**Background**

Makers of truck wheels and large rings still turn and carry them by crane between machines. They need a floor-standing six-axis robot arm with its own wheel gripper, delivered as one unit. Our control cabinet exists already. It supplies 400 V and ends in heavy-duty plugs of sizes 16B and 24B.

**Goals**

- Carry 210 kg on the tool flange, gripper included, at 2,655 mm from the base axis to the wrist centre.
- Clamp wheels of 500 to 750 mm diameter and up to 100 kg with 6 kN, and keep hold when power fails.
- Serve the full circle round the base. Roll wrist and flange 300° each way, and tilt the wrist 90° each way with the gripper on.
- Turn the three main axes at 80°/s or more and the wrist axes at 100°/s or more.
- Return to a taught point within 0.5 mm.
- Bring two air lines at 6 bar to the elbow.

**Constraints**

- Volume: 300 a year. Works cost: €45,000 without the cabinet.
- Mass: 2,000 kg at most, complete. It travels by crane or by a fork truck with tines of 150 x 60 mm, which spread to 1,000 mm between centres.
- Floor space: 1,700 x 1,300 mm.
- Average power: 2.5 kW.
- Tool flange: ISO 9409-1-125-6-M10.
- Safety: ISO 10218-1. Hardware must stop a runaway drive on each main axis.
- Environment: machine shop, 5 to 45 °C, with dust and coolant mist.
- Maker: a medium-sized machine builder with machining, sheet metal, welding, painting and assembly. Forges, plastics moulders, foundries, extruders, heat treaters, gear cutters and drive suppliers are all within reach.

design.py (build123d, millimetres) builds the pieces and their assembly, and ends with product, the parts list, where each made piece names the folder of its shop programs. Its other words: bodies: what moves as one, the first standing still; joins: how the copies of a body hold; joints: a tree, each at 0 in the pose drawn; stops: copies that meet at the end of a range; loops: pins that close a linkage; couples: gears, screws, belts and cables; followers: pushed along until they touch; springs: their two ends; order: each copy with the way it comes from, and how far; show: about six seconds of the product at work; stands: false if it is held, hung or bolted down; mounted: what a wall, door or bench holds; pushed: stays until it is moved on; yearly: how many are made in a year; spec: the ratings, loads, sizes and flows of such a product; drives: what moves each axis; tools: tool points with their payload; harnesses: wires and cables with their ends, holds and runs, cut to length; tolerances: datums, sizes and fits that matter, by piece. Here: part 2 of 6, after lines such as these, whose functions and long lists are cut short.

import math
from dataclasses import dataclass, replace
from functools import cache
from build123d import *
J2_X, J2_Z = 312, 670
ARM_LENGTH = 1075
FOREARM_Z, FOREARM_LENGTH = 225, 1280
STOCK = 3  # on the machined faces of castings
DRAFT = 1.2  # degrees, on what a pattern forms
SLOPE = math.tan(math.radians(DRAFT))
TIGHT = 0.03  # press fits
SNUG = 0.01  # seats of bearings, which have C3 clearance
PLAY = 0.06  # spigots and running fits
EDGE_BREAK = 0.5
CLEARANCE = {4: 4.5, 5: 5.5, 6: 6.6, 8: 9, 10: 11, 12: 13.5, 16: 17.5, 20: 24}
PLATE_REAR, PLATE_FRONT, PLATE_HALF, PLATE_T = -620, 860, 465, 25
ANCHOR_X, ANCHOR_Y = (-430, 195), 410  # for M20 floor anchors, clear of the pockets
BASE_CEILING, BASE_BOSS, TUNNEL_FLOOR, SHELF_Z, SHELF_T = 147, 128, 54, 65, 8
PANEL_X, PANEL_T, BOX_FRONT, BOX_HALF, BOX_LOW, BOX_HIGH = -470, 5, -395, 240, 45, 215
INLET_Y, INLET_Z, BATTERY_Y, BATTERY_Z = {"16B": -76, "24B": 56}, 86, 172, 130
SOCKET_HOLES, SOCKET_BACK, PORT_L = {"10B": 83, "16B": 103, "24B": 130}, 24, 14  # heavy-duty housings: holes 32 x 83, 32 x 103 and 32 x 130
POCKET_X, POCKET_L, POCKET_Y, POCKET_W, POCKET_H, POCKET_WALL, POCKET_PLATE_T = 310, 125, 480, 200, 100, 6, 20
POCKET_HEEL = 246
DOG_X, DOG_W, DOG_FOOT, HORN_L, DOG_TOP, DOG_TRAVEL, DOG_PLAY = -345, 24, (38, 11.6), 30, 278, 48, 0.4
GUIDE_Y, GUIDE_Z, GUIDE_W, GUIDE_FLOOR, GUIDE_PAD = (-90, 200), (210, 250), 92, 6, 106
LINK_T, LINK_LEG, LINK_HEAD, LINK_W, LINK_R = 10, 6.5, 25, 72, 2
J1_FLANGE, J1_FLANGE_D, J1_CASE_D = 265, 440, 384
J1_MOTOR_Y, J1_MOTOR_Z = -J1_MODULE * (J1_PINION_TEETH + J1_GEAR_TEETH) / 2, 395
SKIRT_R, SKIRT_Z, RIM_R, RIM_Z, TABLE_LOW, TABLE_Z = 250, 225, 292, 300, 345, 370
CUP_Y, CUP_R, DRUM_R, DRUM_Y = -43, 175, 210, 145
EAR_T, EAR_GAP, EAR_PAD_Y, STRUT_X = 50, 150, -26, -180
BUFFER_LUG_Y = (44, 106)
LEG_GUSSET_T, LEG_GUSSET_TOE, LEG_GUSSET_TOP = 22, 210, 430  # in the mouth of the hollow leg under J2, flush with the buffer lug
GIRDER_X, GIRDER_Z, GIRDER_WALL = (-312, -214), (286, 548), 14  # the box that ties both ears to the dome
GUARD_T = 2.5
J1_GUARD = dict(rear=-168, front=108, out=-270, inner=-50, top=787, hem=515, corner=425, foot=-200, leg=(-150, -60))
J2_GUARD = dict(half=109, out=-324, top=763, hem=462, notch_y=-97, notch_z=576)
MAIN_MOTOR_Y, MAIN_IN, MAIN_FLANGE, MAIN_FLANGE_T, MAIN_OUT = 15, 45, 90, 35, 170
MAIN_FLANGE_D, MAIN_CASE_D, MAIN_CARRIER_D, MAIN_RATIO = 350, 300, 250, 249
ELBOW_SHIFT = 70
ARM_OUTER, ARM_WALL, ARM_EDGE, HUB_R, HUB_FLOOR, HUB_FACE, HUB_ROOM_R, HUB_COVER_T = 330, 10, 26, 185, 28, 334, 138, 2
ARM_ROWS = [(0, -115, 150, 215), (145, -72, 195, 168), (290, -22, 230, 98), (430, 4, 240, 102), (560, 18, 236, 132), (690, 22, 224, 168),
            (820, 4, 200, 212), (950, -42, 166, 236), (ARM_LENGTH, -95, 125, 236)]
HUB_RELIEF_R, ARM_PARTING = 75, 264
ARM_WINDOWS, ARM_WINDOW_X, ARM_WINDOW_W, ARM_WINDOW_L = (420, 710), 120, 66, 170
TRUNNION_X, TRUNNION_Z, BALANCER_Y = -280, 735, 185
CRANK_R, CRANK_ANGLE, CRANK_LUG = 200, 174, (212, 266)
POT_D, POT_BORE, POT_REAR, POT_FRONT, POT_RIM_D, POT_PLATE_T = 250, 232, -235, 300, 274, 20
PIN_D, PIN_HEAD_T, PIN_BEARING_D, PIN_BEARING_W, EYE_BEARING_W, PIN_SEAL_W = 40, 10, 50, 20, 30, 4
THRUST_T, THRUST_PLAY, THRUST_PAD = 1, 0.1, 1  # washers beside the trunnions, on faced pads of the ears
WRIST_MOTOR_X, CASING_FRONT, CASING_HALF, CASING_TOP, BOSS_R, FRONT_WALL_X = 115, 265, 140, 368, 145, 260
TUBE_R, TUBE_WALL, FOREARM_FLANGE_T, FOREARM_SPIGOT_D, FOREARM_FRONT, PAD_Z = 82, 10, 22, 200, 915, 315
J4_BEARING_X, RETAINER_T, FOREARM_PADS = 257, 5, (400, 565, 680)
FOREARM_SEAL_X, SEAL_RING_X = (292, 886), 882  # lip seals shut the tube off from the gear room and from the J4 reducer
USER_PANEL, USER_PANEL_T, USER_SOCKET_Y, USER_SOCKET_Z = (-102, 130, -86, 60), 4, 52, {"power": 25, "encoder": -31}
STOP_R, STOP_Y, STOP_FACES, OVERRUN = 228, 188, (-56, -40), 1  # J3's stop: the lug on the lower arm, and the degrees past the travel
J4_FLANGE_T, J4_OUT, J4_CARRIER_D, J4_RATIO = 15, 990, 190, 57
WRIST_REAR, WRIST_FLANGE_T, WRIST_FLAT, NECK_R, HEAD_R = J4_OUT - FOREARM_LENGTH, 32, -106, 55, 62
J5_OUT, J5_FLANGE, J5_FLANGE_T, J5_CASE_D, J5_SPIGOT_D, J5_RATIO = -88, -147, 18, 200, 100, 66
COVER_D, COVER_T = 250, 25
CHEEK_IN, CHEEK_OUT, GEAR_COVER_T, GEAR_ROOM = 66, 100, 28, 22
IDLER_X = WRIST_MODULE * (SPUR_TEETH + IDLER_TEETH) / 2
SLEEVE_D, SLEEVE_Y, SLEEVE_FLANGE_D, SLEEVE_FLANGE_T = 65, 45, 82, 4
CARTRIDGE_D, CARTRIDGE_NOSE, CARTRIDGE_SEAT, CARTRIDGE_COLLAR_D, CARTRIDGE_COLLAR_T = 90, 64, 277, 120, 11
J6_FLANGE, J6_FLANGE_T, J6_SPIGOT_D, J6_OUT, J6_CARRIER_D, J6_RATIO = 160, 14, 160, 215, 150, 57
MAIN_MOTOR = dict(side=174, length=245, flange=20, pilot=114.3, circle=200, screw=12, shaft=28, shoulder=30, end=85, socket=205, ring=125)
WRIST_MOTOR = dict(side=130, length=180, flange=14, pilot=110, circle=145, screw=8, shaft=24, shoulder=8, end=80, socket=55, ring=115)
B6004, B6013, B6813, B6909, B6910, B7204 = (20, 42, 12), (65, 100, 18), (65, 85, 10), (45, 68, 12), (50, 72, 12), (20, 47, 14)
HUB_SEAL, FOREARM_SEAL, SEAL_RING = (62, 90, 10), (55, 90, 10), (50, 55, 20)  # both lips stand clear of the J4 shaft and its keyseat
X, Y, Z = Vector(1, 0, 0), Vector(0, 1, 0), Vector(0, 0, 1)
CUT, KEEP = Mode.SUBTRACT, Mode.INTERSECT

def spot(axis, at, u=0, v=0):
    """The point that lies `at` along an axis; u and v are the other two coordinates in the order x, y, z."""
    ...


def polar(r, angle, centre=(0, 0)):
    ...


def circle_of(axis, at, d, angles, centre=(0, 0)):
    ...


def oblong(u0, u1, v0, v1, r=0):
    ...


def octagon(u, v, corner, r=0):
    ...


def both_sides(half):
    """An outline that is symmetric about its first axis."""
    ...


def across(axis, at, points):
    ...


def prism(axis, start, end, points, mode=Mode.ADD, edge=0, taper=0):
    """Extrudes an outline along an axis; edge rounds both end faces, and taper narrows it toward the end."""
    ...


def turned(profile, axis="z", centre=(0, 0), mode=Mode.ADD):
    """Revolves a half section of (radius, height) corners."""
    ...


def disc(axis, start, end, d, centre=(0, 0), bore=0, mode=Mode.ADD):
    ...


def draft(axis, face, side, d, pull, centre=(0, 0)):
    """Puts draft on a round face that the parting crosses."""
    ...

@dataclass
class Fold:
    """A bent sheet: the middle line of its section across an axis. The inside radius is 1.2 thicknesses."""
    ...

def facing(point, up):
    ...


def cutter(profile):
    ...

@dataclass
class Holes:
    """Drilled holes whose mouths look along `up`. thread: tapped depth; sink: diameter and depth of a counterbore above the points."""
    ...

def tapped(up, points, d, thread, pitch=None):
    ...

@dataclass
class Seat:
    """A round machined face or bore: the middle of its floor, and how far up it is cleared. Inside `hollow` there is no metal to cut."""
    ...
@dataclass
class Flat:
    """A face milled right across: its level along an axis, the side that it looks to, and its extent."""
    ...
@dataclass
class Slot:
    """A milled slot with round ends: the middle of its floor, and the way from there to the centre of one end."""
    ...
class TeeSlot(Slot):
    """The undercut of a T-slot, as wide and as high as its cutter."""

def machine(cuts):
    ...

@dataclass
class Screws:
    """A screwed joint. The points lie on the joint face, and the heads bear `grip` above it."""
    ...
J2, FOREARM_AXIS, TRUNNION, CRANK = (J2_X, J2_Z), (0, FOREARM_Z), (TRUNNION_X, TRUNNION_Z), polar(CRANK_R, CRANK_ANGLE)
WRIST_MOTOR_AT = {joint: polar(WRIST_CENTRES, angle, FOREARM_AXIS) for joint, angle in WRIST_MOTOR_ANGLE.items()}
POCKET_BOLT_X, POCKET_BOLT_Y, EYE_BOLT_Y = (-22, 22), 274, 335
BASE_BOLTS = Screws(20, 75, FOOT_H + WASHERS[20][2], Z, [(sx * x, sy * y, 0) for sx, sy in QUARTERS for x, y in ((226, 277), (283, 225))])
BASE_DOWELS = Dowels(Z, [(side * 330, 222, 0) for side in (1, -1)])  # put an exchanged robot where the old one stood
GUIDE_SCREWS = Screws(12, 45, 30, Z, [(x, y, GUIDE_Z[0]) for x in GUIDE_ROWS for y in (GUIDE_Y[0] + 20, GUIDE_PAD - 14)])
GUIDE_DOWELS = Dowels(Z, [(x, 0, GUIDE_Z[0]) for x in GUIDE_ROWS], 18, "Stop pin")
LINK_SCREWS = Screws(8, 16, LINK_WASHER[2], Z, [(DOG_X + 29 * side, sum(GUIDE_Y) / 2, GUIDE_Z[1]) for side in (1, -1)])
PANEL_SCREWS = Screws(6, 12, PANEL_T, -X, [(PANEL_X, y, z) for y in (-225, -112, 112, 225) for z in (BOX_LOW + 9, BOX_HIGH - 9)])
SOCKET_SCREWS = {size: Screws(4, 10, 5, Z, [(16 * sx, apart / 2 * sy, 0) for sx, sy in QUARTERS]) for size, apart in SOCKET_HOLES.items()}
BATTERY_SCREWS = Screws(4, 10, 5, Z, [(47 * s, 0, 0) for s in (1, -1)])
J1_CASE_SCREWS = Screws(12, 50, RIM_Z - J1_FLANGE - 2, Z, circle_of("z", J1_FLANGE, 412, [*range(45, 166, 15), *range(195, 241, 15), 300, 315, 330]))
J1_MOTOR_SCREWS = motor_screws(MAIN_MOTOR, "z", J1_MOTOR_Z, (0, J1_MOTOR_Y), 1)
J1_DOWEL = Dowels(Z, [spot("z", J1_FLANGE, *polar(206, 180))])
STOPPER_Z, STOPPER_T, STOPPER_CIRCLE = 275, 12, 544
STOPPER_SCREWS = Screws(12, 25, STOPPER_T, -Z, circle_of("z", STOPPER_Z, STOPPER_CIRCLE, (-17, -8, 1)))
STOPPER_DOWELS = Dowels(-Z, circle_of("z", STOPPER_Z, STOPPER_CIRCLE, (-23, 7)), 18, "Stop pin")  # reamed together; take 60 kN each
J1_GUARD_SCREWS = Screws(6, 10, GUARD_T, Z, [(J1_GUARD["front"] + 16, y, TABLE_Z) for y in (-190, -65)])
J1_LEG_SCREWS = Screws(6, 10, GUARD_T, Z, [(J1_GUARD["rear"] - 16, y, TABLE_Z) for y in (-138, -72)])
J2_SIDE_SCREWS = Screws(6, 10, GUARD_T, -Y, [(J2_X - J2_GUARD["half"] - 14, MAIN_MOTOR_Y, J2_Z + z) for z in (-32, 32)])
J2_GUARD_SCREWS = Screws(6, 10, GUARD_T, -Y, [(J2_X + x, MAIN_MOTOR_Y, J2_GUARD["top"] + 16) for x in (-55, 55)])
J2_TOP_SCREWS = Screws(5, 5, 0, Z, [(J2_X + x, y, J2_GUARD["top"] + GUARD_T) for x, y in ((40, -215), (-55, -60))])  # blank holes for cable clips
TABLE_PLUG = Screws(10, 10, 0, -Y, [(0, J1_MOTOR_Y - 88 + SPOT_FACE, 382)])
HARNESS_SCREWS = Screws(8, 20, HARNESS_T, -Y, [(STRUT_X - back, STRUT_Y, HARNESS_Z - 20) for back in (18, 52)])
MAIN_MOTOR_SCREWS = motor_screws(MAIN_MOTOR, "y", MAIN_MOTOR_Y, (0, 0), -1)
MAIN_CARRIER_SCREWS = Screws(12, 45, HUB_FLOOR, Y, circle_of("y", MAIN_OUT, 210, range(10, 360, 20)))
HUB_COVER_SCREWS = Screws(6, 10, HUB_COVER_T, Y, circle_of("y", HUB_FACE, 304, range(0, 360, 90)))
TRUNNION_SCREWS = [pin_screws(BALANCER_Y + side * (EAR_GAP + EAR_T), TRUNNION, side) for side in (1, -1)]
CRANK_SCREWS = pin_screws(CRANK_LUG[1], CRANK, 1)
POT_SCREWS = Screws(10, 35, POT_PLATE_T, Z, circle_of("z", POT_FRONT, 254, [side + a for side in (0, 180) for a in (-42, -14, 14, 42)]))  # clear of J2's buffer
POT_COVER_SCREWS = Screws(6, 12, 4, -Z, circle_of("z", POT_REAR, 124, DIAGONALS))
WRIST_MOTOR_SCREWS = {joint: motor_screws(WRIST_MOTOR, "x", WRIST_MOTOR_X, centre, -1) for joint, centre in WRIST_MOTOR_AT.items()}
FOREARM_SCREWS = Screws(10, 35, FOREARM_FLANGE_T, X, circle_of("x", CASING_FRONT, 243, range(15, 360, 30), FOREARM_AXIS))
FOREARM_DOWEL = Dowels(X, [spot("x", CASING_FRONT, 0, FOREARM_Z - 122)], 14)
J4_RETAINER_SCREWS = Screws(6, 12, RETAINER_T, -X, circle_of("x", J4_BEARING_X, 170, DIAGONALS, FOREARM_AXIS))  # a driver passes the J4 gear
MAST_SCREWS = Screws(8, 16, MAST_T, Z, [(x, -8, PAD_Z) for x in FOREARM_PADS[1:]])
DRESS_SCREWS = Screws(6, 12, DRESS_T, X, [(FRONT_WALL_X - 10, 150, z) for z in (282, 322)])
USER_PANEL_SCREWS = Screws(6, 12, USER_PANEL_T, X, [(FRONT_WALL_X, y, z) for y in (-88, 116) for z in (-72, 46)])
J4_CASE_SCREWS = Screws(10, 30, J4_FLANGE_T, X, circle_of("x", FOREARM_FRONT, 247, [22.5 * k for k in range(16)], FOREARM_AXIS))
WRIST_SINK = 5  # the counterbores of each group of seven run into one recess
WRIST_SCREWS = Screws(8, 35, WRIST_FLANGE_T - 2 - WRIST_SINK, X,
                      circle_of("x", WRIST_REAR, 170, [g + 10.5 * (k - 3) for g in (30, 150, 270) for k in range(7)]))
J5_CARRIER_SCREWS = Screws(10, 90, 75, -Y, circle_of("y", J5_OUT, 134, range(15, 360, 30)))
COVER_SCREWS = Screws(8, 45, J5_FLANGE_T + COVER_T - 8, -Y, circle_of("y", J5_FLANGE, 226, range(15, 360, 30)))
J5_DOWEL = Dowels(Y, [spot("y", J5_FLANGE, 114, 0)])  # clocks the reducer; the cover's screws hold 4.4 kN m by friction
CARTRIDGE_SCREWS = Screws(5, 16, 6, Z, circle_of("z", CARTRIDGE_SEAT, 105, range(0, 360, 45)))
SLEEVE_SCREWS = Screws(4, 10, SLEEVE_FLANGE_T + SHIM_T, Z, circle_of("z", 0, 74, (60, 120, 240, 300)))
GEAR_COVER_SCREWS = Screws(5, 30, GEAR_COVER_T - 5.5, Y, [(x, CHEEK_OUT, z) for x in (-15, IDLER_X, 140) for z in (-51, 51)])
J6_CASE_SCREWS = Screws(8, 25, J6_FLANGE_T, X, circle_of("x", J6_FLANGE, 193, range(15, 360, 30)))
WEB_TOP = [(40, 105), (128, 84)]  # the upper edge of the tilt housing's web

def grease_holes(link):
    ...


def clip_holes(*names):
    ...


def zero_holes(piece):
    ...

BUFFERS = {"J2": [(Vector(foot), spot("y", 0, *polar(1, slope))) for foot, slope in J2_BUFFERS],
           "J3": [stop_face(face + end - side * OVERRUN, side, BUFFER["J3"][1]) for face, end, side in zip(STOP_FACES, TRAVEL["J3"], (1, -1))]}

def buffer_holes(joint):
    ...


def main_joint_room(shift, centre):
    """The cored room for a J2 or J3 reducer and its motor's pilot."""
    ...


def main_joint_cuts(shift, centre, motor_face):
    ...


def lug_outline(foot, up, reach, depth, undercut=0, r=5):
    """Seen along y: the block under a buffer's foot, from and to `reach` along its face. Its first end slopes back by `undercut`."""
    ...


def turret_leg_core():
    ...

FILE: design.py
@cache
def turret_casting():
    right, left = BALANCER_Y - EAR_GAP, BALANCER_Y + EAR_GAP
    with BuildPart() as turret:
        turned([(0, SKIRT_Z - STOCK), (SKIRT_R, SKIRT_Z - STOCK), (SKIRT_R, STOPPER_Z, 4), (RIM_R, STOPPER_Z, 3), (RIM_R, RIM_Z, 5), (238, RIM_Z, 18),
                (226, TABLE_LOW + 5), (0, TABLE_LOW + 5)])  # skirt, rim and dome
        prism("z", TABLE_LOW, TABLE_Z, [(-270, -205, 10), (-120, -205, 20), (-95, -242, 20), (150, -242, 10), (150, -205, 10), (345, -70, 30),
                                        (352, 135, 30), (235, ARM_OUTER, 30), (-45, ARM_OUTER, 10), (-60, left + EAR_T, 10),
                                        (-270, left + EAR_T, 10)], edge=4)  # table
        for x in (-272, 52):  # pads for a dress pack
            prism("z", TABLE_LOW - 3, TABLE_Z - 1, oblong(x, x + 92, -246 if x > 0 else -222, -150, 3))
        rib = Solid.extrude(across("y", -7, [(215, RIM_Z - 5), (RIM_R - 6, RIM_Z - 5), (RIM_R - 6, RIM_Z + 4), (RIM_R - 4, TABLE_LOW + 3),
                                             (215, TABLE_LOW + 3)]), Y * 14)
        add([rib.rotate(Axis.Z, angle) for angle in (-22, -8, 8, 22, 38, 68, 98, 128)])
        prism("z", TABLE_LOW + 8, J1_MOTOR_Z + STOCK, oblong(-90, 90, J1_MOTOR_Y - 88, J1_MOTOR_Y + 88, 14))  # J1 motor pad
        # cheek: the cup round the J2 motor, the drum round its reducer, and the leg under both
        prism("y", CUP_Y + 3, 90, [(110, TABLE_Z - 5), (338, TABLE_Z - 5), (362, 470, 120), (452, 610), (170, 690), (150, 450, 150)], edge=8)
        prism("y", *BUFFER_LUG_Y, [(310, TABLE_Z - 4), (529, 453, 6), (424, 558), (310, 520)], edge=4)  # buffer lug
        add(turret_leg_core(), mode=CUT)
        prism("y", BUFFER_LUG_Y[1] - LEG_GUSSET_T, BUFFER_LUG_Y[1], [(LEG_GUSSET_TOE, TABLE_Z - 4), (340, TABLE_Z - 4),
                                                                     (340, LEG_GUSSET_TOP)])  # gusset from the leg's front wall to the dome
        prism("y", 72, 120, [(362, 416, 8), (476, 459, 8), (412, 523), (378, 490)], CUT)
        disc("x", 320, 380, 24, (6, 440), mode=CUT)  # core vent
        turned([(0, CUP_Y), (CUP_R, CUP_Y, 6), (CUP_R + 2, 45, 30), (DRUM_R, 100, 16), (DRUM_R, DRUM_Y, 3), (0, DRUM_Y)], "y", J2)
        prism("y", 66, DRUM_Y - 4, oblong(J2_X - 12, J2_X + 12, J2_Z + CUP_R, J2_Z + DRUM_R + 2, 4))  # boss for J2's witness mark
        # ears for the balancer: a bar from the cheek with a strut on the right, a plate on the left, and a box girder between them
        prism("y", right - EAR_T + 2, right - 2, [(TRUNNION_X - 30, TRUNNION_Z + 20), (-272, 828, 24), (60, 826, 300), (290, 840), (200, 660),
                                                  (110, 765, 90), (STRUT_X, 760, 40), (STRUT_X, TABLE_Z - 5), (-255, TABLE_Z - 5), (-255, 640, 80),
                                                  (TRUNNION_X - 25, TRUNNION_Z - 30)], edge=7)
        foot, up = BUFFERS["J2"][1]
        prism("y", right - 12, 86, lug_outline(foot, up, (-26, 114), 30, 28, 2))  # shelf for the rear buffer, clear of the balancer
        prism("y", EAR_PAD_Y, right - 20, oblong(-172, -86, 774, 812, 4))  # pad for a hose clamp
        prism("y", CUP_Y + 6, right - 20, [(95, 822, 10), (280, 838), (175, 715)], edge=5)
        prism("y", CUP_Y - 5, CUP_Y + 26, [(128, 810, 8), (222, 818, 5), (165, 762, 8)], CUT)
        prism("y", left + 2, left + 30, [(GIRDER_X[0], GIRDER_Z[0]), (-190, GIRDER_Z[0], 20), (-70, TABLE_LOW + 4), (-70, TABLE_Z + 10, 20),
                                         (TRUNNION_X + 45, TRUNNION_Z + 10), (TRUNNION_X - 42, TRUNNION_Z - 10), (GIRDER_X[0], GIRDER_Z[1] + 20)])
        prism("y", right - EAR_T + 2, left + 30, oblong(*GIRDER_X, *GIRDER_Z, 12))
        prism("y", right - 2, left + EAR_T + 5, oblong(GIRDER_X[0] + GIRDER_WALL, GIRDER_X[1] - GIRDER_WALL, GIRDER_Z[0] + GIRDER_WALL,
                                                       GIRDER_Z[1] - GIRDER_WALL, 16), CUT)
        disc("y", right - EAR_T - STOCK, right, 104, TRUNNION)
        disc("y", left, left + EAR_T + STOCK, 104, TRUNNION)
        for face, side in ((right, 1), (left, -1)):
            disc("y", *sorted((face, face + side * (THRUST_PAD + STOCK))), 62, TRUNNION)
        prism("y", ARM_OUTER - 24, ARM_OUTER, [(125, TABLE_Z - 8), (212, TABLE_Z - 8), (205, 455, 12), (140, 460, 12)])  # post for the harness clip
        turned([(0, CUP_Y - 10), (158, CUP_Y - 10), (155, MAIN_MOTOR_Y - STOCK, 8), (0, MAIN_MOTOR_Y - STOCK)], "y", J2, CUT)
        main_joint_room(0, J2)
        turned([(0, 200), (226, 200), (225, J1_FLANGE - STOCK), (J1_CASE_D / 2 - STOCK, J1_FLANGE - STOCK), (J1_CASE_D / 2 - STOCK, 342, 6),
                (56, 342), (56, 380), (0, 380)], mode=CUT)  # J1 gear room
        disc("z", 341, 410, 108, (0, J1_MOTOR_Y), mode=CUT)
    return turret.part


EAR_BORE_L = EAR_T + THRUST_PAD + STOCK + 1
TURRET_CUTS = [
    Seat(-Z, spot("z", SKIRT_Z), 2 * SKIRT_R + 6, STOCK, hollow=446),
    Seat(-Z, spot("z", J1_FLANGE), J1_FLANGE_D + 4, STOCK, hollow=J1_CASE_D - 2 * STOCK),
    Seat(-Z, spot("z", 293), J1_CASE_D, 293 - J1_FLANGE, hollow=J1_CASE_D - 2 * STOCK, fit=True),
    *J1_DOWEL.slotted(spigot=Z * J1_FLANGE),
    Flat("z", 1, J1_MOTOR_Z, (-91, 91, J1_MOTOR_Y - 89, J1_MOTOR_Y + 89)),
    Seat(Z, spot("z", J1_MOTOR_Z - 10, 0, J1_MOTOR_Y), MAIN_MOTOR["pilot"], 10, hollow=108, fit=True),
    Seat(-Z, spot("z", 355), 120, 13, hollow=112, fit=True),
    *main_joint_cuts(0, J2, 284), TABLE_PLUG.spot_faced(),
    *[cut for screws in TRUNNION_SCREWS for cut in (
        Seat(screws.up, spot("y", screws.points[0].Y, *TRUNNION), 106, STOCK),
        Seat(screws.up, spot("y", screws.points[0].Y, *TRUNNION) - screws.up * EAR_BORE_L, PIN_D, EAR_BORE_L, fit=True), screws.tapped())]]
EAR_FACES = [Seat(-Y * side, spot("y", BALANCER_Y + side * (EAR_GAP - THRUST_PAD), *TRUNNION), 64, STOCK + 1) for side in (1, -1)]
EAR_HOLES = tapped(-Y, [(x, BALANCER_Y - EAR_GAP - EAR_T + 2, 804) for x in (-240, -196, 14, 60)], 8, EAR_T)
TABLE_HOLES = tapped(Z, [(-252, -186, TABLE_Z), (315, -68, TABLE_Z), (270, 200, TABLE_Z), (-170, 290, TABLE_Z)], 8,
                     32)  # for the user's equipment
J1_CASE_HOLES = J1_CASE_SCREWS.clear(sink=J1_MOTOR_Z - RIM_Z + 14)
TURRET_JIG = [J1_MOTOR_SCREWS.tapped(), MAIN_MOTOR_SCREWS.moved(J2_X, 0, J2_Z).tapped(), STOPPER_SCREWS.tapped(), STOPPER_DOWELS.under(),
              J1_GUARD_SCREWS.tapped(), J1_LEG_SCREWS.tapped(), J2_GUARD_SCREWS.tapped(), J2_SIDE_SCREWS.tapped(),
              *buffer_holes("J2"), *grease_holes("turret"), *clip_holes("leg", "table", "shoulder"), *zero_holes("Turret"),
              tapped(-Y, [(-145, EAR_PAD_Y, 790)], 10, 15), HARNESS_SCREWS.tapped(),
              tapped(-Y, [(x + 28 * k, y, 356) for x, y in ((-254, -222), (70, -246)) for k in range(3)], 12, 18),
              *[tapped(Vector(polar(1, a)), [(*polar(RIM_R, a), 287)], 12, 18) for a in (252, 260, 268, 276)]]


def make_turret():
    with BuildPart() as turret:
        add(turret_casting())
        machine([EAR_HOLES, TABLE_HOLES, J1_CASE_HOLES, *TURRET_CUTS, *EAR_FACES, *TURRET_JIG])
    return turret.part


ARM_HUBS = [(0, 0), (ELBOW_SHIFT, ARM_LENGTH)]


def arm_loft(inset):
    def section(z, rear, front, inner):
        flank = [(inner + inset, ARM_EDGE - inset), (ARM_PARTING, 0), (ARM_OUTER - inset, ARM_EDGE - inset)]
        return across("z", z, [(x - side * (inset + SLOPE * abs(y - ARM_PARTING)), y, r)
                               for x, side in ((front, 1), (rear, -1)) for y, r in flank[::side]])
    return [section(*row) for row in ARM_ROWS]


def hub_section(shift):
    return [(0, DRUM_Y + 3 + shift), (HUB_R - 2.5, DRUM_Y + 3 + shift, 4), (HUB_R, ARM_PARTING), (HUB_R - 3, ARM_OUTER + 2, 12),
            (165, ARM_OUTER + 2), (164, HUB_FACE + STOCK), (0, HUB_FACE + STOCK)]


@cache
def lower_arm_pattern():
    with BuildPart() as arm:
        loft(arm_loft(0))
        loft([across("y", y, [(186, 272 + grow, 8), (*front, 8), (188, 160 - grow, 8), (148 - grow, 214, 8)])
              for y, front, grow in ((50, (208, 178), 0), (175, (248, 208), 5), (240, (205, 190), 8))], ruled=True)  # stop lugs over the drum
        # lug for the rear buffer, which stops the arm before the elbow can meet the balancer; it stands out behind the arm, so it runs to the parting
        prism("y", ARM_PARTING, 52, [(-91, 309, 10), (-65, 237, 10), (76, 242, 10), (82, 314, 10)], taper=DRAFT)
        for end in (STOP_Y - 20, 285):  # J3's stop lug
            prism("y", ARM_PARTING, end, [(*polar(r, angle + spare, (0, ARM_LENGTH)), 7) for r, angle, spare
                                          in zip((198, 256, 256, 198), sorted(2 * STOP_FACES), (-0.4, -0.4, 0.4, 0.4))], taper=DRAFT)
        turned([(0, 0), (DRUM_R + 7, 0), (DRUM_R + 4, DRUM_Y + 4, 4), (0, DRUM_Y + 4)], "y", mode=CUT)  # clears the turret's drum
        for shift, z in ARM_HUBS:
            start, floor = DRUM_Y + 3 + shift, MAIN_OUT + shift
            turned(hub_section(shift), "y", (0, z))
            turned([(0, start - 5), (155, start - 5), (154, floor - 5, 3), (HUB_RELIEF_R + 1, floor - 5), (HUB_RELIEF_R, floor + 6, 3),
                    (0, floor + 6)], "y", (0, z), CUT)
        for end in (CRANK_LUG[0], CRANK_LUG[1] + STOCK):  # lug for the balancer
            prism("y", ARM_PARTING, end, [polar(162, CRANK_ANGLE - 38), (*polar(280, CRANK_ANGLE), 38), polar(162, CRANK_ANGLE + 38)], taper=DRAFT)
            turned([(0, end), (49.5 - SLOPE * abs(end - ARM_PARTING), end), (49.5, ARM_PARTING), (0, ARM_PARTING)], "y", CRANK)
        turned([(0, CRANK_LUG[1] + STOCK), (44, CRANK_LUG[1] + STOCK), (46, HUB_FACE + 10), (0, HUB_FACE + 10)], "y", CRANK, CUT)
        prism("y", DRUM_Y, CRANK_LUG[0], [polar(213, CRANK_ANGLE - 43), polar(300, CRANK_ANGLE), polar(200, CRANK_ANGLE + 43)], CUT,
              taper=DRAFT)  # room for the rod and its eye, also with the arm hard on its front buffer
        prism("y", DRUM_Y, MAIN_OUT - 5, [polar(r, CRANK_ANGLE + a) for r, a in ((140, -23), (170, -19), (170, 23), (140, 28))], CUT, taper=DRAFT)
    return arm.part


@cache
def lower_arm_cores():
    """The arm's hollow, with a print through each window, and the room in each hub; the upper one reaches under the rim."""
    lower, upper = (MAIN_OUT + shift + HUB_FLOOR + 2 for shift, z in ARM_HUBS)
    core_print = [(HUB_ROOM_R, HUB_FACE + STOCK), (HUB_ROOM_R - 1, HUB_FACE + 50), (0, HUB_FACE + 50)]
    with BuildPart() as hollow:
        loft(arm_loft(ARM_WALL))
        disc("y", 0, DRUM_Y + 4 + ARM_WALL, 2 * (DRUM_R + 5 + ARM_WALL), mode=CUT)
        for shift, z in ARM_HUBS:
            disc("y", 0, HUB_FACE, 2 * HUB_R, (0, z), mode=CUT)
        for z in ARM_WINDOWS:
            prism("y", ARM_OUTER - 25, ARM_OUTER + 60, oblong(ARM_WINDOW_X - ARM_WINDOW_W / 2, ARM_WINDOW_X + ARM_WINDOW_W / 2, z - ARM_WINDOW_L / 2,
                                                              z + ARM_WINDOW_L / 2, 30), taper=DRAFT)
    with BuildPart() as rooms:
        turned([(0, lower), (HUB_ROOM_R - 3, lower, 10), *core_print], "y")
        turned([(0, upper), (HUB_R - 17, upper, 12), (HUB_R - 17, HUB_FACE - 20, 12), (HUB_ROOM_R, HUB_FACE - 20), *core_print], "y", (0, ARM_LENGTH))
    return [hollow.part, *rooms.solids()]


@cache
def lower_arm_casting():
    with BuildPart() as arm:
        add(lower_arm_pattern())
        add(lower_arm_cores(), mode=CUT)
    return arm.part


HUB_CUTS = [[Seat(Y, spot("y", HUB_FACE, 0, z), 332, STOCK, hollow=270), HUB_COVER_SCREWS.moved(0, 0, z).tapped(),
             Seat(-Y, spot("y", MAIN_OUT + shift, 0, z), MAIN_CARRIER_D, 5, hollow=2 * HUB_RELIEF_R, fit=True)] for shift, z in ARM_HUBS]
HUB_CUTS[0] += [Seat(Y, spot("y", CRANK_LUG[1], *CRANK), 84, STOCK),
                Seat(Y, spot("y", CRANK_LUG[0] - 1, *CRANK), PIN_D, CRANK_LUG[1] - CRANK_LUG[0] + 1, fit=True)]
ARM_BOLT_HOLES = [replace(MAIN_CARRIER_SCREWS.moved(0, shift, z).clear(sink=3), depth=HUB_FLOOR + 6) for shift, z in ARM_HUBS]
JACKING_HOLES = [tapped(Y, circle_of("y", MAIN_OUT + shift + HUB_FLOOR + 2, 110, range(0, 360, 90), (0, z)), 8, HUB_FLOOR) for shift, z in ARM_HUBS]
ARM_JIG = [CRANK_SCREWS.tapped(), *clip_holes("arm low", "arm high"), *zero_holes("Lower arm"),
           tapped(spot("y", 0, *polar(1, -5)), [(76, 78, 278)], 20, 20)]  # for a range block


def make_lower_arm():
    with BuildPart() as arm:
        add(lower_arm_casting())
        machine(JACKING_HOLES + ARM_BOLT_HOLES + HUB_CUTS[0] + HUB_CUTS[1] + ARM_JIG)
    return arm.part


@cache
def balancer_housing_casting():
    r, rim = POT_D / 2, POT_RIM_D / 2
    with BuildPart() as pot:
        turned([(0, POT_REAR - 2), (72, POT_REAR - 2), (74, POT_REAR + 6), (r, POT_REAR + 6, 30), (r, POT_FRONT - 60, 20),
                (rim, POT_FRONT - 36, 10), (rim, POT_FRONT + 2), (0, POT_FRONT + 2)])
        turned(both_sides([(0, TRUNNION_FACE + 2), (42, TRUNNION_FACE + 2), (50, 100)]), "y")  # trunnion bosses
        for face in (("z", POT_REAR - 2, -1, 144), ("z", POT_REAR + 6, -1, POT_D - 62), ("z", POT_FRONT + 2, 1, POT_RIM_D - 1),
                     ("y", TRUNNION_FACE + 2, 1, 83), ("y", -TRUNNION_FACE - 2, -1, 83)):
            draft(*face, "x")
        add(balancer_core(), mode=CUT)
    return pot.part


def balancer_core():
    bore = POT_BORE / 2
    return cutter([(0, POT_REAR - 62), (48, POT_REAR - 60), (48, POT_REAR + 19), (bore, POT_REAR + 21, 12), (bore, POT_FRONT - 33),
                   (bore - 2, POT_FRONT - 30), (bore - 2, POT_FRONT + 80), (0, POT_FRONT + 84)])


TRUNNION_FACE = EAR_GAP - THRUST_PAD - THRUST_T - THRUST_PLAY
TRUNNION_SEAT = TRUNNION_FACE - PIN_SEAL_W - PIN_BEARING_W
POT_CUTS = [
    Seat(Z, spot("z", POT_FRONT), POT_RIM_D + 4, 2 * STOCK, hollow=POT_BORE - 4),
    Seat(Z, spot("z", POT_FRONT - 32), POT_BORE + 1, 32, hollow=POT_BORE - 4, fit=True), POT_SCREWS.tapped(),
    Seat(-Z, spot("z", POT_REAR), 150, STOCK + 1, hollow=96), POT_COVER_SCREWS.tapped(),
    tapped(-Z, circle_of("z", POT_REAR, 120, (90, 270)), 12, 24),  # for the jacking bolts that hold the springs while the eye is pinned
    *[cut for up in (Y, -Y) for cut in (
        Seat(up, up * TRUNNION_FACE, 92, STOCK + 1), Seat(up, up * (TRUNNION_SEAT - 2), PIN_D + 3, TRUNNION_FACE - TRUNNION_SEAT + 2),
        Seat(up, up * TRUNNION_SEAT, PIN_BEARING_D - 2 * SNUG, TRUNNION_FACE - TRUNNION_SEAT, hollow=PIN_D + 3, fit=True))]]


def make_balancer_housing():
    with BuildPart() as pot:
        add(balancer_housing_casting())
        machine(POT_CUTS)
    return pot.part

@cache
def elbow_casing_casting():
    motor_y, low = MAIN_MOTOR_Y + ELBOW_SHIFT, 2 * FOREARM_Z - CASING_TOP
    with BuildPart() as casing:
        plate = [(y, z + FOREARM_Z, r) for y, z, r in octagon(CASING_HALF, CASING_TOP - FOREARM_Z, 16, 12)]
        prism("x", WRIST_MOTOR_X - STOCK, 150, plate)  # motor plate
        prism("x", 150, 195, oblong(-CASING_HALF, CASING_HALF, low + 4, CASING_TOP - 4, 48))
        loft([across("x", 195, oblong(-CASING_HALF, CASING_HALF, low + 4, CASING_TOP - 4, 48)),
              across("x", 246, oblong(-138, 138, FOREARM_Z - 138, FOREARM_Z + 138, 130))])  # gear box, closing in to the forearm's boss
        turned([(0, 205), (BOSS_R - 8, 205), (BOSS_R, 225, 20), (BOSS_R, CASING_FRONT + STOCK), (0, CASING_FRONT + STOCK)], "x", FOREARM_AXIS)
        prism("y", -128, 150, [(146, -100, 14), (FRONT_WALL_X, -100, 14), (FRONT_WALL_X, 88, 14), (235, 135, 14), (146, 135, 14)],
              edge=9)  # front wall with the user's sockets
        prism("z", CASING_TOP - 30, CASING_TOP + 6, oblong(205, 245, -52, 52, 8))  # equipment pad
        prism("x", 215, FRONT_WALL_X - 10, oblong(90, 164, 266, 338, 8))  # pad for the dress bracket
        turned([(0, motor_y - STOCK), (150, motor_y - STOCK, 6), (192, 122, 14), (192, DRUM_Y + ELBOW_SHIFT, 3), (0, DRUM_Y + ELBOW_SHIFT)],
               "y")  # drum round the reducer
        prism("y", 100, 138, [(20, 150), (120, 228), (150, 228), (150, 60)], edge=6)  # web from drum to plate
        prism("y", 168, 208, oblong(22, 80, 160, 196, 5))  # pad for the harness clip
        for (foot, up), reach in zip(BUFFERS["J3"], ((-55, 24), (-24, 55))):  # lugs for J3's buffers
            prism("y", STOP_Y - 20, STOP_Y + 20, lug_outline(foot, up, reach, 44))
        prism("x", 100, FRONT_WALL_X - 12, oblong(-114, 78, -86, 62, 14), CUT)
        prism("x", 168, FRONT_WALL_X - 18, oblong(-108, 96, 40, 100, 14), CUT)
        prism("x", 200, FRONT_WALL_X - 18, oblong(60, 134, -84, 96, 14), CUT)
        main_joint_room(ELBOW_SHIFT, (0, 0))
        turned([(0, 138), (FOREARM_SPIGOT_D / 2 - STOCK, 138, 5), (FOREARM_SPIGOT_D / 2 - STOCK, 280), (0, 280)], "x", FOREARM_AXIS, CUT)  # gear room
        for centre in WRIST_MOTOR_AT.values():
            turned([(0, 100), (52, 100), (52, 134), (40, 150), (36, 216, 12), (0, 216)], "x", centre, CUT)
        prism("x", FRONT_WALL_X - 20, FRONT_WALL_X + 5, oblong(-77, 102, -58, 50, 8), CUT)  # behind the user's panel
    return casing.part


CASING_CUTS = [
    *main_joint_cuts(ELBOW_SHIFT, (0, 0), 238), MAIN_MOTOR_SCREWS.moved(0, ELBOW_SHIFT, 0).tapped(),
    Seat(X, spot("x", CASING_FRONT, *FOREARM_AXIS), 2 * BOSS_R + 4, STOCK, hollow=FOREARM_SPIGOT_D - 2 * STOCK),
    Seat(X, spot("x", CASING_FRONT - 10, *FOREARM_AXIS), FOREARM_SPIGOT_D, 10, hollow=FOREARM_SPIGOT_D - 2 * STOCK, fit=True),
    Seat(X, spot("x", CASING_FRONT - 2.4, *FOREARM_AXIS), 217, 2.4, island=209),  # O-ring groove
    FOREARM_SCREWS.tapped(), FOREARM_DOWEL.under(),
    Flat("x", -1, WRIST_MOTOR_X, (-CASING_HALF - 11, CASING_HALF + 11, 229, CASING_TOP + 11)),
    Flat("x", -1, WRIST_MOTOR_X, (-CASING_HALF - 11, 0, 66, 240)),
    *[Seat(-X, spot("x", WRIST_MOTOR_X + 10, *centre), WRIST_MOTOR["pilot"], 10, hollow=104, fit=True) for centre in WRIST_MOTOR_AT.values()],
    *[screws.tapped() for screws in WRIST_MOTOR_SCREWS.values()]]
SIDE_HOLES = [tapped(up, [(226, y, z) for z in (-62, 40)], 8, 26)
              for up, y in ((-Y, -128), (Y, 150))] + [tapped(-Y, [(94, 100, 186)], 8, 42)]  # for the user's equipment
USER_HOLES = tapped(X, [*USER_PANEL_SCREWS.points, (FRONT_WALL_X, 60, -72)], 6, 20)  # the last is a tooling hole
CASING_JIG = [*grease_holes("forearm"), *clip_holes("elbow"), *buffer_holes("J3"), DRESS_SCREWS.tapped(), *zero_holes("Elbow casing"),
              tapped(Z, [(225, y, CASING_TOP + 6) for y in (-36, 36)], 10, 14), tapped(-Y, [(164, -128, z) for z in (-62, 40)], 8, 18)]


def make_elbow_casing():
    with BuildPart() as casing:
        add(elbow_casing_casting())
        machine([*SIDE_HOLES, USER_HOLES, *CASING_CUTS, *CASING_JIG])
    return casing.part


def forearm_core():
    r = TUBE_R - TUBE_WALL
    profile = [(0, 188), (42, 190), (42, 296), (57, 296, 4), (62, 274, 4), (94, 274, 8), (r, 332, 40), (r, 800, 30), (97, 872, 20), (97, 888, 4),
               (42, 882), (42, 896), (97, 896), (97, FOREARM_FRONT + 70), (0, FOREARM_FRONT + 74)]
    flat = across("y", -r, [(360, FOREARM_Z + r + 1), (385, FOREARM_Z + r - 8), (695, FOREARM_Z + r - 8), (720, FOREARM_Z + r + 1)])
    return cutter(profile).moved(facing(spot("x", 0, *FOREARM_AXIS), X)) - Solid.extrude(flat, Y * 2 * r)  # keeps the pads' holes blind


@cache
def forearm_casting():
    rear, back = CASING_FRONT - 2, CASING_FRONT + FOREARM_FLANGE_T + 2
    with BuildPart() as forearm:
        turned([(0, rear - 8), (FOREARM_SPIGOT_D / 2 + STOCK, rear - 8), (FOREARM_SPIGOT_D / 2 + STOCK, rear), (138, rear), (138, back), (106, back),
                (TUBE_R, 335, 60), (TUBE_R, 780, 6), (TUBE_R + 7, 788, 6), (TUBE_R + 8, 815, 30), (112, 868, 20), (114, 892), (133, 892, 3),
                (133, FOREARM_FRONT + 2), (0, FOREARM_FRONT + 2)], "x", FOREARM_AXIS)
        for face in ((rear - 8, -1, FOREARM_SPIGOT_D + 5), (rear, -1, 275), (back, 1, 275), (892, -1, 259), (FOREARM_FRONT + 2, 1, 265)):
            draft("x", *face, "z", FOREARM_AXIS)
        for x in FOREARM_PADS:  # equipment pads
            loft([across("z", z, oblong(x - 16 - grow, x + 16 + grow, -34 - grow, 34 + grow, 8 + grow)) for z, grow in ((PAD_Z - 26, 4), (PAD_Z, 0))])
        add(forearm_core(), mode=CUT)
    return forearm.part


FOREARM_CUTS = [
    Seat(-X, spot("x", J4_BEARING_X, *FOREARM_AXIS), 210, STOCK + 2, hollow=84),
    Seat(-X, spot("x", CASING_FRONT, *FOREARM_AXIS), 280, 8, island=FOREARM_SPIGOT_D - 2 * PLAY),
    Seat(-X, spot("x", J4_BEARING_X + B6013[2], *FOREARM_AXIS), B6013[1], B6013[2], hollow=84, fit=True), J4_RETAINER_SCREWS.tapped(),
    Seat(-X, spot("x", FOREARM_SEAL_X[0], *FOREARM_AXIS), HUB_SEAL[1], FOREARM_SEAL_X[0] - J4_BEARING_X - B6013[2], hollow=84, fit=True),
    Seat(X, spot("x", FOREARM_SEAL_X[1], *FOREARM_AXIS), *FOREARM_SEAL[1:], hollow=84, fit=True),
    *FOREARM_DOWEL.slotted(spigot=spot("x", CASING_FRONT, *FOREARM_AXIS)),
    Seat(X, spot("x", FOREARM_FRONT, *FOREARM_AXIS), 272, 2 * STOCK, hollow=194),
    Seat(X, spot("x", FOREARM_FRONT - 12, *FOREARM_AXIS), FOREARM_SPIGOT_D, 12, hollow=194, fit=True), J4_CASE_SCREWS.tapped()]
FOREARM_BACK = Seat(X, spot("x", CASING_FRONT + FOREARM_FLANGE_T, *FOREARM_AXIS), 280, 2 * STOCK, island=222)
FOREARM_JIG = [FOREARM_SCREWS.clear(), MAST_SCREWS.tapped(13), tapped(Z, [(FOREARM_PADS[0], y, PAD_Z) for y in (-22, 22)], 8, 10),
               *grease_holes("tube"), *clip_holes("nose"), *zero_holes("Forearm")]


def make_forearm():
    with BuildPart() as forearm:
        add(forearm_casting())
        machine([*FOREARM_CUTS, FOREARM_BACK, *FOREARM_JIG])
    return forearm.part


def wrist_core():
    neck = cutter([(0, WRIST_REAR - 62), (42, WRIST_REAR - 60), (42, WRIST_REAR + 56), (47, WRIST_REAR + 62), (47, 0),
                   (0, 0)]).moved(facing((0, 0, 0), X))
    head = cutter([(0, J5_OUT - 52), (47.5, J5_OUT - 50), (47.5, -60), (50, -50), (50, SLEEVE_Y + 1, 4), (30.5, SLEEVE_Y + 1), (30.5, 110),
                   (0, 112)])
    return neck + head.moved(facing((0, 0, 0), Y))


@cache
def wrist_body_casting():
    rear, back = WRIST_REAR - 5, WRIST_REAR + WRIST_FLANGE_T
    with BuildPart() as body:
        turned([(0, rear), (112, rear), (112, back, 7), (70, back), (NECK_R + 3, -225, 40), (NECK_R, -185, 100), (NECK_R, 0), (0, 0)],
               "x")  # flange and neck
        turned([(0, J5_OUT - 2), (82, J5_OUT - 2), (82, -59, 4), (HEAD_R, -59), (HEAD_R, HEAD_R + 2, 6), (0, HEAD_R + 2)], "y")  # head
        for face in (("x", rear, -1, 223), ("x", back, 1, 209), ("y", J5_OUT - 2, -1, 163), ("y", -59, 1, 155), ("y", HEAD_R + 2, 1, 111)):
            draft(*face, "z")
        add(wrist_core(), mode=CUT)
    return body.part


def sleeve_holes(face, x):
    return replace(SLEEVE_SCREWS, up=Y, points=[spot("y", face, x + p.X, p.Y) for p in SLEEVE_SCREWS.points]).tapped()


WRIST_SINKS = replace(WRIST_SCREWS.clear(), d=10, sink=(16, WRIST_SINK + 1))  # coarse holes, which the seats' cutter passes
WRIST_CUTS = [
    Holes(-X, WRIST_SCREWS.points, WRIST_SINKS.d, WRIST_FLANGE_T + 6),
    Seat(-X, spot("x", WRIST_REAR - 3), 228, 2 * STOCK, hollow=84), Seat(-X, spot("x", WRIST_REAR), J4_CARRIER_D, 3, hollow=84, fit=True),
    Seat(-X, spot("x", -CARTRIDGE_SEAT), CARTRIDGE_COLLAR_D + 1, -WRIST_REAR - CARTRIDGE_SEAT, hollow=84),
    Seat(-X, spot("x", 49 - CARTRIDGE_SEAT), CARTRIDGE_D, 49, hollow=84, fit=True),
    replace(CARTRIDGE_SCREWS, up=-X, points=[spot("x", -p.Z, p.X, p.Y) for p in CARTRIDGE_SCREWS.points]).tapped(),
    Seat(-Y, spot("y", J5_OUT), 168, STOCK + 1, hollow=95), Seat(-Y, spot("y", J5_OUT + 6), J5_SPIGOT_D, 6, hollow=95, fit=True),
    J5_CARRIER_SCREWS.tapped(),
    Seat(Y, spot("y", HEAD_R), 126, STOCK + 1, hollow=61), Seat(Y, spot("y", SLEEVE_Y), SLEEVE_D, HEAD_R - SLEEVE_Y, hollow=61, fit=True),
    sleeve_holes(HEAD_R, 0), Flat("y", -1, WRIST_FLAT, (WRIST_REAR + 12, WRIST_REAR + WRIST_FLANGE_T + 14, -50, 50), 8)]
WRIST_BACK = Seat(X, spot("x", WRIST_REAR + WRIST_SCREWS.grip + WRIST_SINK), 228, 2 * STOCK, island=152)
NECK_PLUG = Screws(8, 8, 0, spot("x", 3, *polar(40, 155)).normalized(), [spot("x", -197, *polar(NECK_R + 0.9, 155))])  # grease outlet
WRIST_JIG = [NECK_PLUG.tapped(13), *clip_holes("collar"), *zero_holes("Wrist body"),
             tapped(-Y, [(WRIST_REAR + 19, WRIST_FLAT, 28 * side) for side in (1, -1)], 6, 10)]  # for the zeroing fixture


def make_wrist_body():
    with BuildPart() as body:
        add(wrist_body_casting())
        machine([*WRIST_CUTS, WRIST_BACK, WRIST_SINKS, *WRIST_JIG])
    return body.part


GEAR_COVER_OUTLINE = [(-60, -60, 42), (159, -60, 12), (159, 60, 12), (-60, 60, 42)]


@cache
def tilt_housing_casting():
    front, mitre = J6_FLANGE + STOCK, (2 * IDLER_X, 0)
    with BuildPart() as housing:
        prism("y", -120, CHEEK_OUT + STOCK, [(front, -130), (front, 130), (160, 130), (69, 0, 36),
                                             (160, -130)])  # wedge that clears the neck at full tilt
        disc("x", 60, front, 218, mode=KEEP)
        prism("y", -138, J5_OUT - 4, [(40, -105), (128, -84, 20), (156, -52, 10), (156, 52, 10), (*WEB_TOP[1], 20), WEB_TOP[0]],
              edge=8)  # web to the ring
        turned([(0, J5_FLANGE - STOCK), (COVER_D / 2, J5_FLANGE - STOCK), (COVER_D / 2, -100, 10), (0, -100)], "y")  # ring round the J5 reducer
        prism("y", CHEEK_IN, CHEEK_OUT + STOCK, GEAR_COVER_OUTLINE)  # cheek
        prism("x", 138, J6_FLANGE - 1, [polar(100, 120), (*polar(122, 127), 3), (*polar(122, 139), 3), polar(100, 146)])  # boss for J6's witness mark
        disc("y", -160, J5_OUT, J5_CASE_D - 2 * STOCK, mode=CUT)
        disc("y", J5_OUT - 1, -54, 172, mode=CUT)
        turned([(0, -36), (30.5, -36, 8), (30.5, 110), (0, 110)], "y", mitre, CUT)  # room for the last mitre pair
        turned([(0, mitre[0]), (30, mitre[0]), (34, mitre[0] + 12), (34, 170), (0, 170)], "x", mode=CUT)
        disc("y", 60, 110, B6813[1] - 2 * STOCK, mode=CUT)
    return housing.part


TILT_CUTS = [
    Seat(-Y, spot("y", J5_FLANGE), COVER_D + 4, STOCK, hollow=J5_CASE_D - 2 * STOCK),
    Seat(-Y, spot("y", J5_OUT - 2), J5_CASE_D, J5_OUT - 2 - J5_FLANGE, hollow=J5_CASE_D - 2 * STOCK, fit=True), COVER_SCREWS.tapped(),
    *J5_DOWEL.slotted(spigot=Y * J5_FLANGE), sleeve_holes(CHEEK_OUT, 2 * IDLER_X),
    Flat("y", 1, CHEEK_OUT, (-62, 165, -62, 62)),
    Seat(Y, spot("y", CHEEK_IN - 1), B6813[1] - SNUG, CHEEK_OUT - CHEEK_IN + 1, hollow=B6813[1] - 2 * STOCK, fit=True),
    Seat(Y, spot("y", SLEEVE_Y, 2 * IDLER_X, 0), SLEEVE_D, CHEEK_OUT - SLEEVE_Y, hollow=61, fit=True),
    Holes(Y, [spot("y", CHEEK_OUT, IDLER_X, 0)], 12 - TIGHT, 20, ream=True), GEAR_COVER_SCREWS.tapped(),
    Seat(X, spot("x", J6_FLANGE), 222, STOCK, hollow=68), Seat(X, spot("x", J6_FLANGE - 7), J6_SPIGOT_D, 7, hollow=68, fit=True),
    J6_CASE_SCREWS.tapped()]
J6_OUTLET = tapped(spot("y", 0, *polar(1, -145)), [spot("y", -15, *polar(46, -55, (69, 0)))], 8, 18)  # for grease, in the wedge's lower face
TILT_JIG = [J6_OUTLET, *clip_holes("wedge", "wrist"), *zero_holes("Tilt housing")]


def make_tilt_housing():
    with BuildPart() as housing:
        add(tilt_housing_casting())
        machine(TILT_CUTS + TILT_JIG)
    return housing.part


# ======== Plate and sheet
# Cut edges are broken 0.2 to 0.5 before painting: in the tumbler up to 300 long, by hand on larger pieces. They are drawn sharp, except round the top of the floor plate

FLOOR_PLATE_OUTLINE = oblong(PLATE_REAR, PLATE_FRONT, -PLATE_HALF, PLATE_HALF, 6)
FLOOR_PLATE_HOLES = [BASE_BOLTS.tapped(PLATE_T + 6), BASE_DOWELS.under(),
                     Holes(Z, [Vector(x, side * ANCHOR_Y) for x in ANCHOR_X for side in (1, -1)], CLEARANCE[20], PLATE_T + 8)]


def make_floor_plate():
    with BuildPart() as plate:
        prism("z", -PLATE_T, 0, FLOOR_PLATE_OUTLINE)
        chamfer(plate.edges().group_by(Axis.Z)[-1], EDGE_BREAK)
        machine(FLOOR_PLATE_HOLES)
    return plate.part


POCKET_PLATE_HOLES = [tapped(Z, [(0, EYE_BOLT_Y, POCKET_PLATE_T)], 20, POCKET_PLATE_T + 6),
                      Holes(Z, [Vector(x, POCKET_BOLT_Y, POCKET_PLATE_T) for x in POCKET_BOLT_X], 22, POCKET_PLATE_T + 8)]


def make_pocket_plate():
    half, end = POCKET_L / 2, POCKET_Y + POCKET_W / 2
    with BuildPart() as plate:
        prism("z", 0, POCKET_PLATE_T, [(half, end, 3), (-half, end, 3), (-half, POCKET_BOLT_Y, 20), (-42, POCKET_HEEL, 12), (42, POCKET_HEEL, 12),
                                       (half, POCKET_BOLT_Y, 20)])
        machine(POCKET_PLATE_HOLES)
    return plate.part


def make_fork_pocket():
    w, h = POCKET_W / 2, POCKET_H / 2
    with BuildPart() as pocket:
        prism("x", -POCKET_L / 2, POCKET_L / 2, oblong(-w, w, -h, h, 2 * POCKET_WALL))
        prism("x", -POCKET_L, POCKET_L, oblong(POCKET_WALL - w, w - POCKET_WALL, POCKET_WALL - h, h - POCKET_WALL, POCKET_WALL), CUT)
    return pocket.part


def on_panel(y, z):
    return Plane(origin=(PANEL_X - PANEL_T, y, z), x_dir=Z, z_dir=-X).location


INLETS_AT, BATTERY_AT = {size: on_panel(y, INLET_Z) for size, y in INLET_Y.items()}, on_panel(BATTERY_Y, BATTERY_Z)
AIR_INLETS = [(PANEL_X - PANEL_T, y, 176) for y in (30, 72)]
PANEL_HOLES = [tapped(-X, [(place * Pos(p)).position for p in screws.points], 4, PANEL_T + 2)
               for place, screws in [*[(place, SOCKET_SCREWS[size]) for size, place in INLETS_AT.items()], (BATTERY_AT, BATTERY_SCREWS)]]


def make_connector_panel():
    with BuildPart() as panel:
        prism("x", PANEL_X - PANEL_T, PANEL_X, oblong(-BOX_HALF, BOX_HALF, BOX_LOW, BOX_HIGH, 10))
        for y, z, w, h in (*[(y, INLET_Z, SOCKET_HOLES[size] / 2 - 7.5, 19) for size, y in INLET_Y.items()], (BATTERY_Y, BATTERY_Z, 40, 40)):
            prism("x", PANEL_X - PANEL_T, PANEL_X, oblong(y - w, y + w, z - h, z + h, 4), CUT)
        machine([PANEL_SCREWS.clear(), Holes(-X, AIR_INLETS, 20.5, PANEL_T), *PANEL_HOLES])
    return panel.part


USER_FACE = FRONT_WALL_X + USER_PANEL_T
USER_SOCKETS = {plug: Plane(origin=(USER_FACE, USER_SOCKET_Y, z), x_dir=Z, z_dir=X).location for plug, z in USER_SOCKET_Z.items()}
AIR_PORTS, BLANK_PORT = [(USER_FACE, y, -26) for y in (-56, -14)], (USER_FACE, -54, 18)
USER_PANEL_HOLES = [tapped(X, [(place * Pos(p)).position for p in SOCKET_SCREWS["10B"].points], 4, USER_PANEL_T + 2)
                    for place in USER_SOCKETS.values()]


def make_user_panel():
    with BuildPart() as panel:
        prism("x", FRONT_WALL_X, USER_FACE, oblong(*USER_PANEL, 8))
        for z in USER_SOCKET_Z.values():
            prism("x", FRONT_WALL_X, USER_FACE, oblong(USER_SOCKET_Y - 34, USER_SOCKET_Y + 34, z - 19, z + 19, 4), CUT)
        machine([USER_PANEL_SCREWS.clear(), Holes(X, [*AIR_PORTS, BLANK_PORT], 20.5, USER_PANEL_T), *USER_PANEL_HOLES])
    return panel.part


SHELF_HOLES = clip_holes("base right", "base left")


def make_panel_shelf():  # carries both harnesses' clips, so that they come out with the panel
    with BuildPart() as shelf:
        prism("z", SHELF_Z - SHELF_T, SHELF_Z, [(PANEL_X, -80), (-342, -80, 8), (-342, 80, 8), (PANEL_X, 80)])
        machine(SHELF_HOLES)
    return shelf.part


STOPPER_TIP, STOPPER_HALF = 372, 18


def make_j1_stopper():  # the link's 76 kN bend its tongue with 930 MPa, of the 1200 at which it yields
    with BuildPart() as stopper:
        prism("z", STOPPER_Z - STOPPER_T, STOPPER_Z, [polar(240, -27), (*polar(298, -27), 5), (*polar(306, -9), 20), (328, -STOPPER_HALF, 20),
                                                      (STOPPER_TIP, -STOPPER_HALF, 6), (STOPPER_TIP, STOPPER_HALF, 6), (328, STOPPER_HALF, 20),
                                                      (*polar(304, 7), 10), (*polar(298, 11), 5), polar(240, 11)])
        disc("z", 0, RIM_Z, 2 * SKIRT_R + 10, mode=CUT)
        machine([STOPPER_SCREWS.clear(), STOPPER_DOWELS.over()])
    return stopper.part


GUIDE_MIDDLE, GUIDE_RUN, DOG_Z = sum(GUIDE_Y) / 2, Y * ((GUIDE_Y[1] - GUIDE_Y[0]) / 2 + 25), GUIDE_Z[0] + GUIDE_FLOOR
LINK_IN, LINK_OUT = DOG_W / 2 + LINK_R, DOG_W / 2 + LINK_R + LINK_LEG
GUIDE_OUTLINE = oblong(DOG_X - GUIDE_W / 2, DOG_X + GUIDE_W / 2, *GUIDE_Y, 6)
GUIDE_CUTS = [Slot(Z, Vector(DOG_X, GUIDE_MIDDLE, DOG_Z), GUIDE_RUN, DOG_W + DOG_PLAY, GUIDE_Z[1] - DOG_Z),
              Slot(Z, Vector(DOG_X, GUIDE_MIDDLE, GUIDE_Z[1] - LINK_T), GUIDE_RUN, 2 * (LINK_OUT + LINK_R), LINK_T),
              TeeSlot(Z, Vector(DOG_X, GUIDE_MIDDLE, DOG_Z), GUIDE_RUN, DOG_FOOT[0] + 2, DOG_FOOT[1] + DOG_PLAY),
              GUIDE_SCREWS.clear(sink=GUIDE_Z[1] - GUIDE_Z[0] - GUIDE_SCREWS.grip), *GUIDE_DOWELS.slotted(), LINK_SCREWS.tapped()]


def make_stop_guide():
    with BuildPart() as guide:
        prism("z", *GUIDE_Z, GUIDE_OUTLINE)
        machine(GUIDE_CUTS)
    return guide.part


LINK_Y = (GUIDE_Y[0] - DOG_PLAY, GUIDE_Y[1] + DOG_PLAY)


def make_stop_link():
    near, far, ear = *LINK_Y, LINK_W / 2
    half = [(near - LINK_HEAD, ear, 12), (near, ear), (near, LINK_OUT, LINK_R), (far, LINK_OUT, LINK_R), (far, ear), (far + LINK_HEAD, ear, 12)]
    with BuildPart() as link:
        prism("z", GUIDE_Z[1] - LINK_T, GUIDE_Z[1], [(DOG_X + x, y, *r) for y, x, *r in both_sides(half)])
        prism("z", *GUIDE_Z, oblong(DOG_X - LINK_IN, DOG_X + LINK_IN, near, far, LINK_R), CUT)
    return link.part


DOG_Y = (LINK_Y[0] + DOG_TRAVEL, LINK_Y[1] - DOG_TRAVEL)
DOG_OUTLINE = oblong(DOG_X - DOG_FOOT[0] / 2, DOG_X + DOG_FOOT[0] / 2, *DOG_Y)
DOG_CUTS = [*[Flat("z", 1, GUIDE_Z[1], (DOG_X - 32, DOG_X + 32, *sorted((side * HORN_L / 2, end + side * 12))), DOG_TOP - GUIDE_Z[1])
              for side, end in zip((-1, 1), DOG_Y)],  # leave the horn
            *[Flat("z", 1, DOG_Z + DOG_FOOT[1], (*sorted((DOG_X + side * DOG_W / 2, DOG_X + side * 33)), DOG_Y[0] - 22, DOG_Y[1] + 22), DOG_TOP - DOG_Z)
              for side in (1, -1)]]  # leave the foot


def make_stop_dog():
    with BuildPart() as dog:
        prism("z", DOG_Z, DOG_TOP, DOG_OUTLINE)
        machine(DOG_CUTS)
    return dog.part


def guard_folds():
    a, b, m, rear = J1_GUARD, J2_GUARD, GUARD_T / 2, J2_X - J2_GUARD["half"]
    return (Fold("y", [(a["rear"], a["top"] + m), (a["front"] + m, a["top"] + m), (a["front"] + m, TABLE_Z + m), (a["front"] + 28, TABLE_Z + m)],
                 GUARD_T),
            Fold("z", [(a["rear"] + m, a["inner"]), (a["rear"] + m, a["out"] + m), (a["front"], a["out"] + m)], GUARD_T),
            Fold("x", [(b["out"] - m, b["hem"]), (b["out"] - m, b["top"] + m), (MAIN_MOTOR_Y - m, b["top"] + m), (MAIN_MOTOR_Y - m, b["top"] + 26)],
                 GUARD_T),
            Fold("y", [(a["rear"] - m, a["hem"] + 80), (a["rear"] - m, TABLE_Z + m), (a["rear"] - 28, TABLE_Z + m)], GUARD_T),
            Fold("z", [(rear + m, b["out"]), (rear + m, MAIN_MOTOR_Y - m), (rear - 24, MAIN_MOTOR_Y - m)], GUARD_T))


J1_HOOD_FOLD, J1_WALL_FOLD, J2_HOOD_FOLD, J1_LEG_FOLD, J2_BACK_FOLD = guard_folds()


def make_j1_guard_hood():
    g = J1_GUARD
    with BuildPart() as hood:
        prism("y", g["out"], g["inner"], J1_HOOD_FOLD.section())
        prism("x", 0, g["front"] + 30, oblong(g["out"] - 1, g["foot"], 0, g["corner"]), CUT)  # leaves the foot
        machine([J1_GUARD_SCREWS.clear()])
    return hood.part


def make_j1_guard_wall():
    g = J1_GUARD
    with BuildPart() as wall:
        prism("z", g["corner"], g["top"], J1_WALL_FOLD.section())
        prism("y", g["out"] - 1, g["inner"] + 1, oblong(g["rear"] - 1, g["front"] - 36, 0, g["hem"]), CUT)
        prism("y", g["out"] - 1, g["inner"] + 1, oblong(g["rear"] - 1, g["rear"] + 24, 0, g["hem"] + 38), CUT)
        prism("y", g["out"] - 1, g["inner"], [(g["front"] - 3, g["top"]), (g["front"], g["top"] - 3), (g["front"], g["top"])],
              CUT)  # clears the hood's bend
        disc("y", g["out"] - 1, g["out"] + 3, 14, (-125, 595), mode=CUT)
    return wall.part


def make_j1_guard_leg():
    with BuildPart() as leg:
        prism("y", *J1_GUARD["leg"], J1_LEG_FOLD.section())
        machine([J1_LEG_SCREWS.clear()])
    return leg.part


def make_j2_guard_hood():
    g = J2_GUARD
    with BuildPart() as hood:
        prism("x", J2_X - g["half"], J2_X + g["half"], J2_HOOD_FOLD.section())
        for side in (1, -1):  # the top narrows to a tongue inside the cup
            prism("z", g["top"] - 5, g["top"] + 30, oblong(*sorted((J2_X + 70 * side, J2_X + 120 * side)), -30, 30), CUT)
        machine([J2_GUARD_SCREWS.clear(), J2_TOP_SCREWS.tapped()])
    return hood.part


def j2_guard_outline(*tongue):
    g = J2_GUARD
    return [(g["out"], g["hem"]), (g["notch_y"], g["hem"], 3), (g["notch_y"], g["notch_z"], 3), (-34, g["notch_z"], 3), *tongue, (-34, g["top"]),
            (g["out"] + 3, g["top"]), (g["out"], g["top"] - 3)]


def make_j2_guard_front():
    with BuildPart() as front:
        prism("x", J2_X + J2_GUARD["half"] - GUARD_T, J2_X + J2_GUARD["half"], j2_guard_outline())
    return front.part


def make_j2_guard_back():
    with BuildPart() as back:
        prism("z", J2_GUARD["hem"], J2_GUARD["top"], J2_BACK_FOLD.section())
        prism("x", 0, J2_X, j2_guard_outline((-34, J2_Z - 45, 3), (20, J2_Z - 45), (20, J2_Z + 45), (-34, J2_Z + 45, 3)), KEEP)
        machine([J2_SIDE_SCREWS.clear()])
    return back.part


def make_hub_cover():
    with BuildPart() as cover:
        disc("y", HUB_FACE, HUB_FACE + HUB_COVER_T, 326)
        machine([HUB_COVER_SCREWS.clear()])
    return cover.part
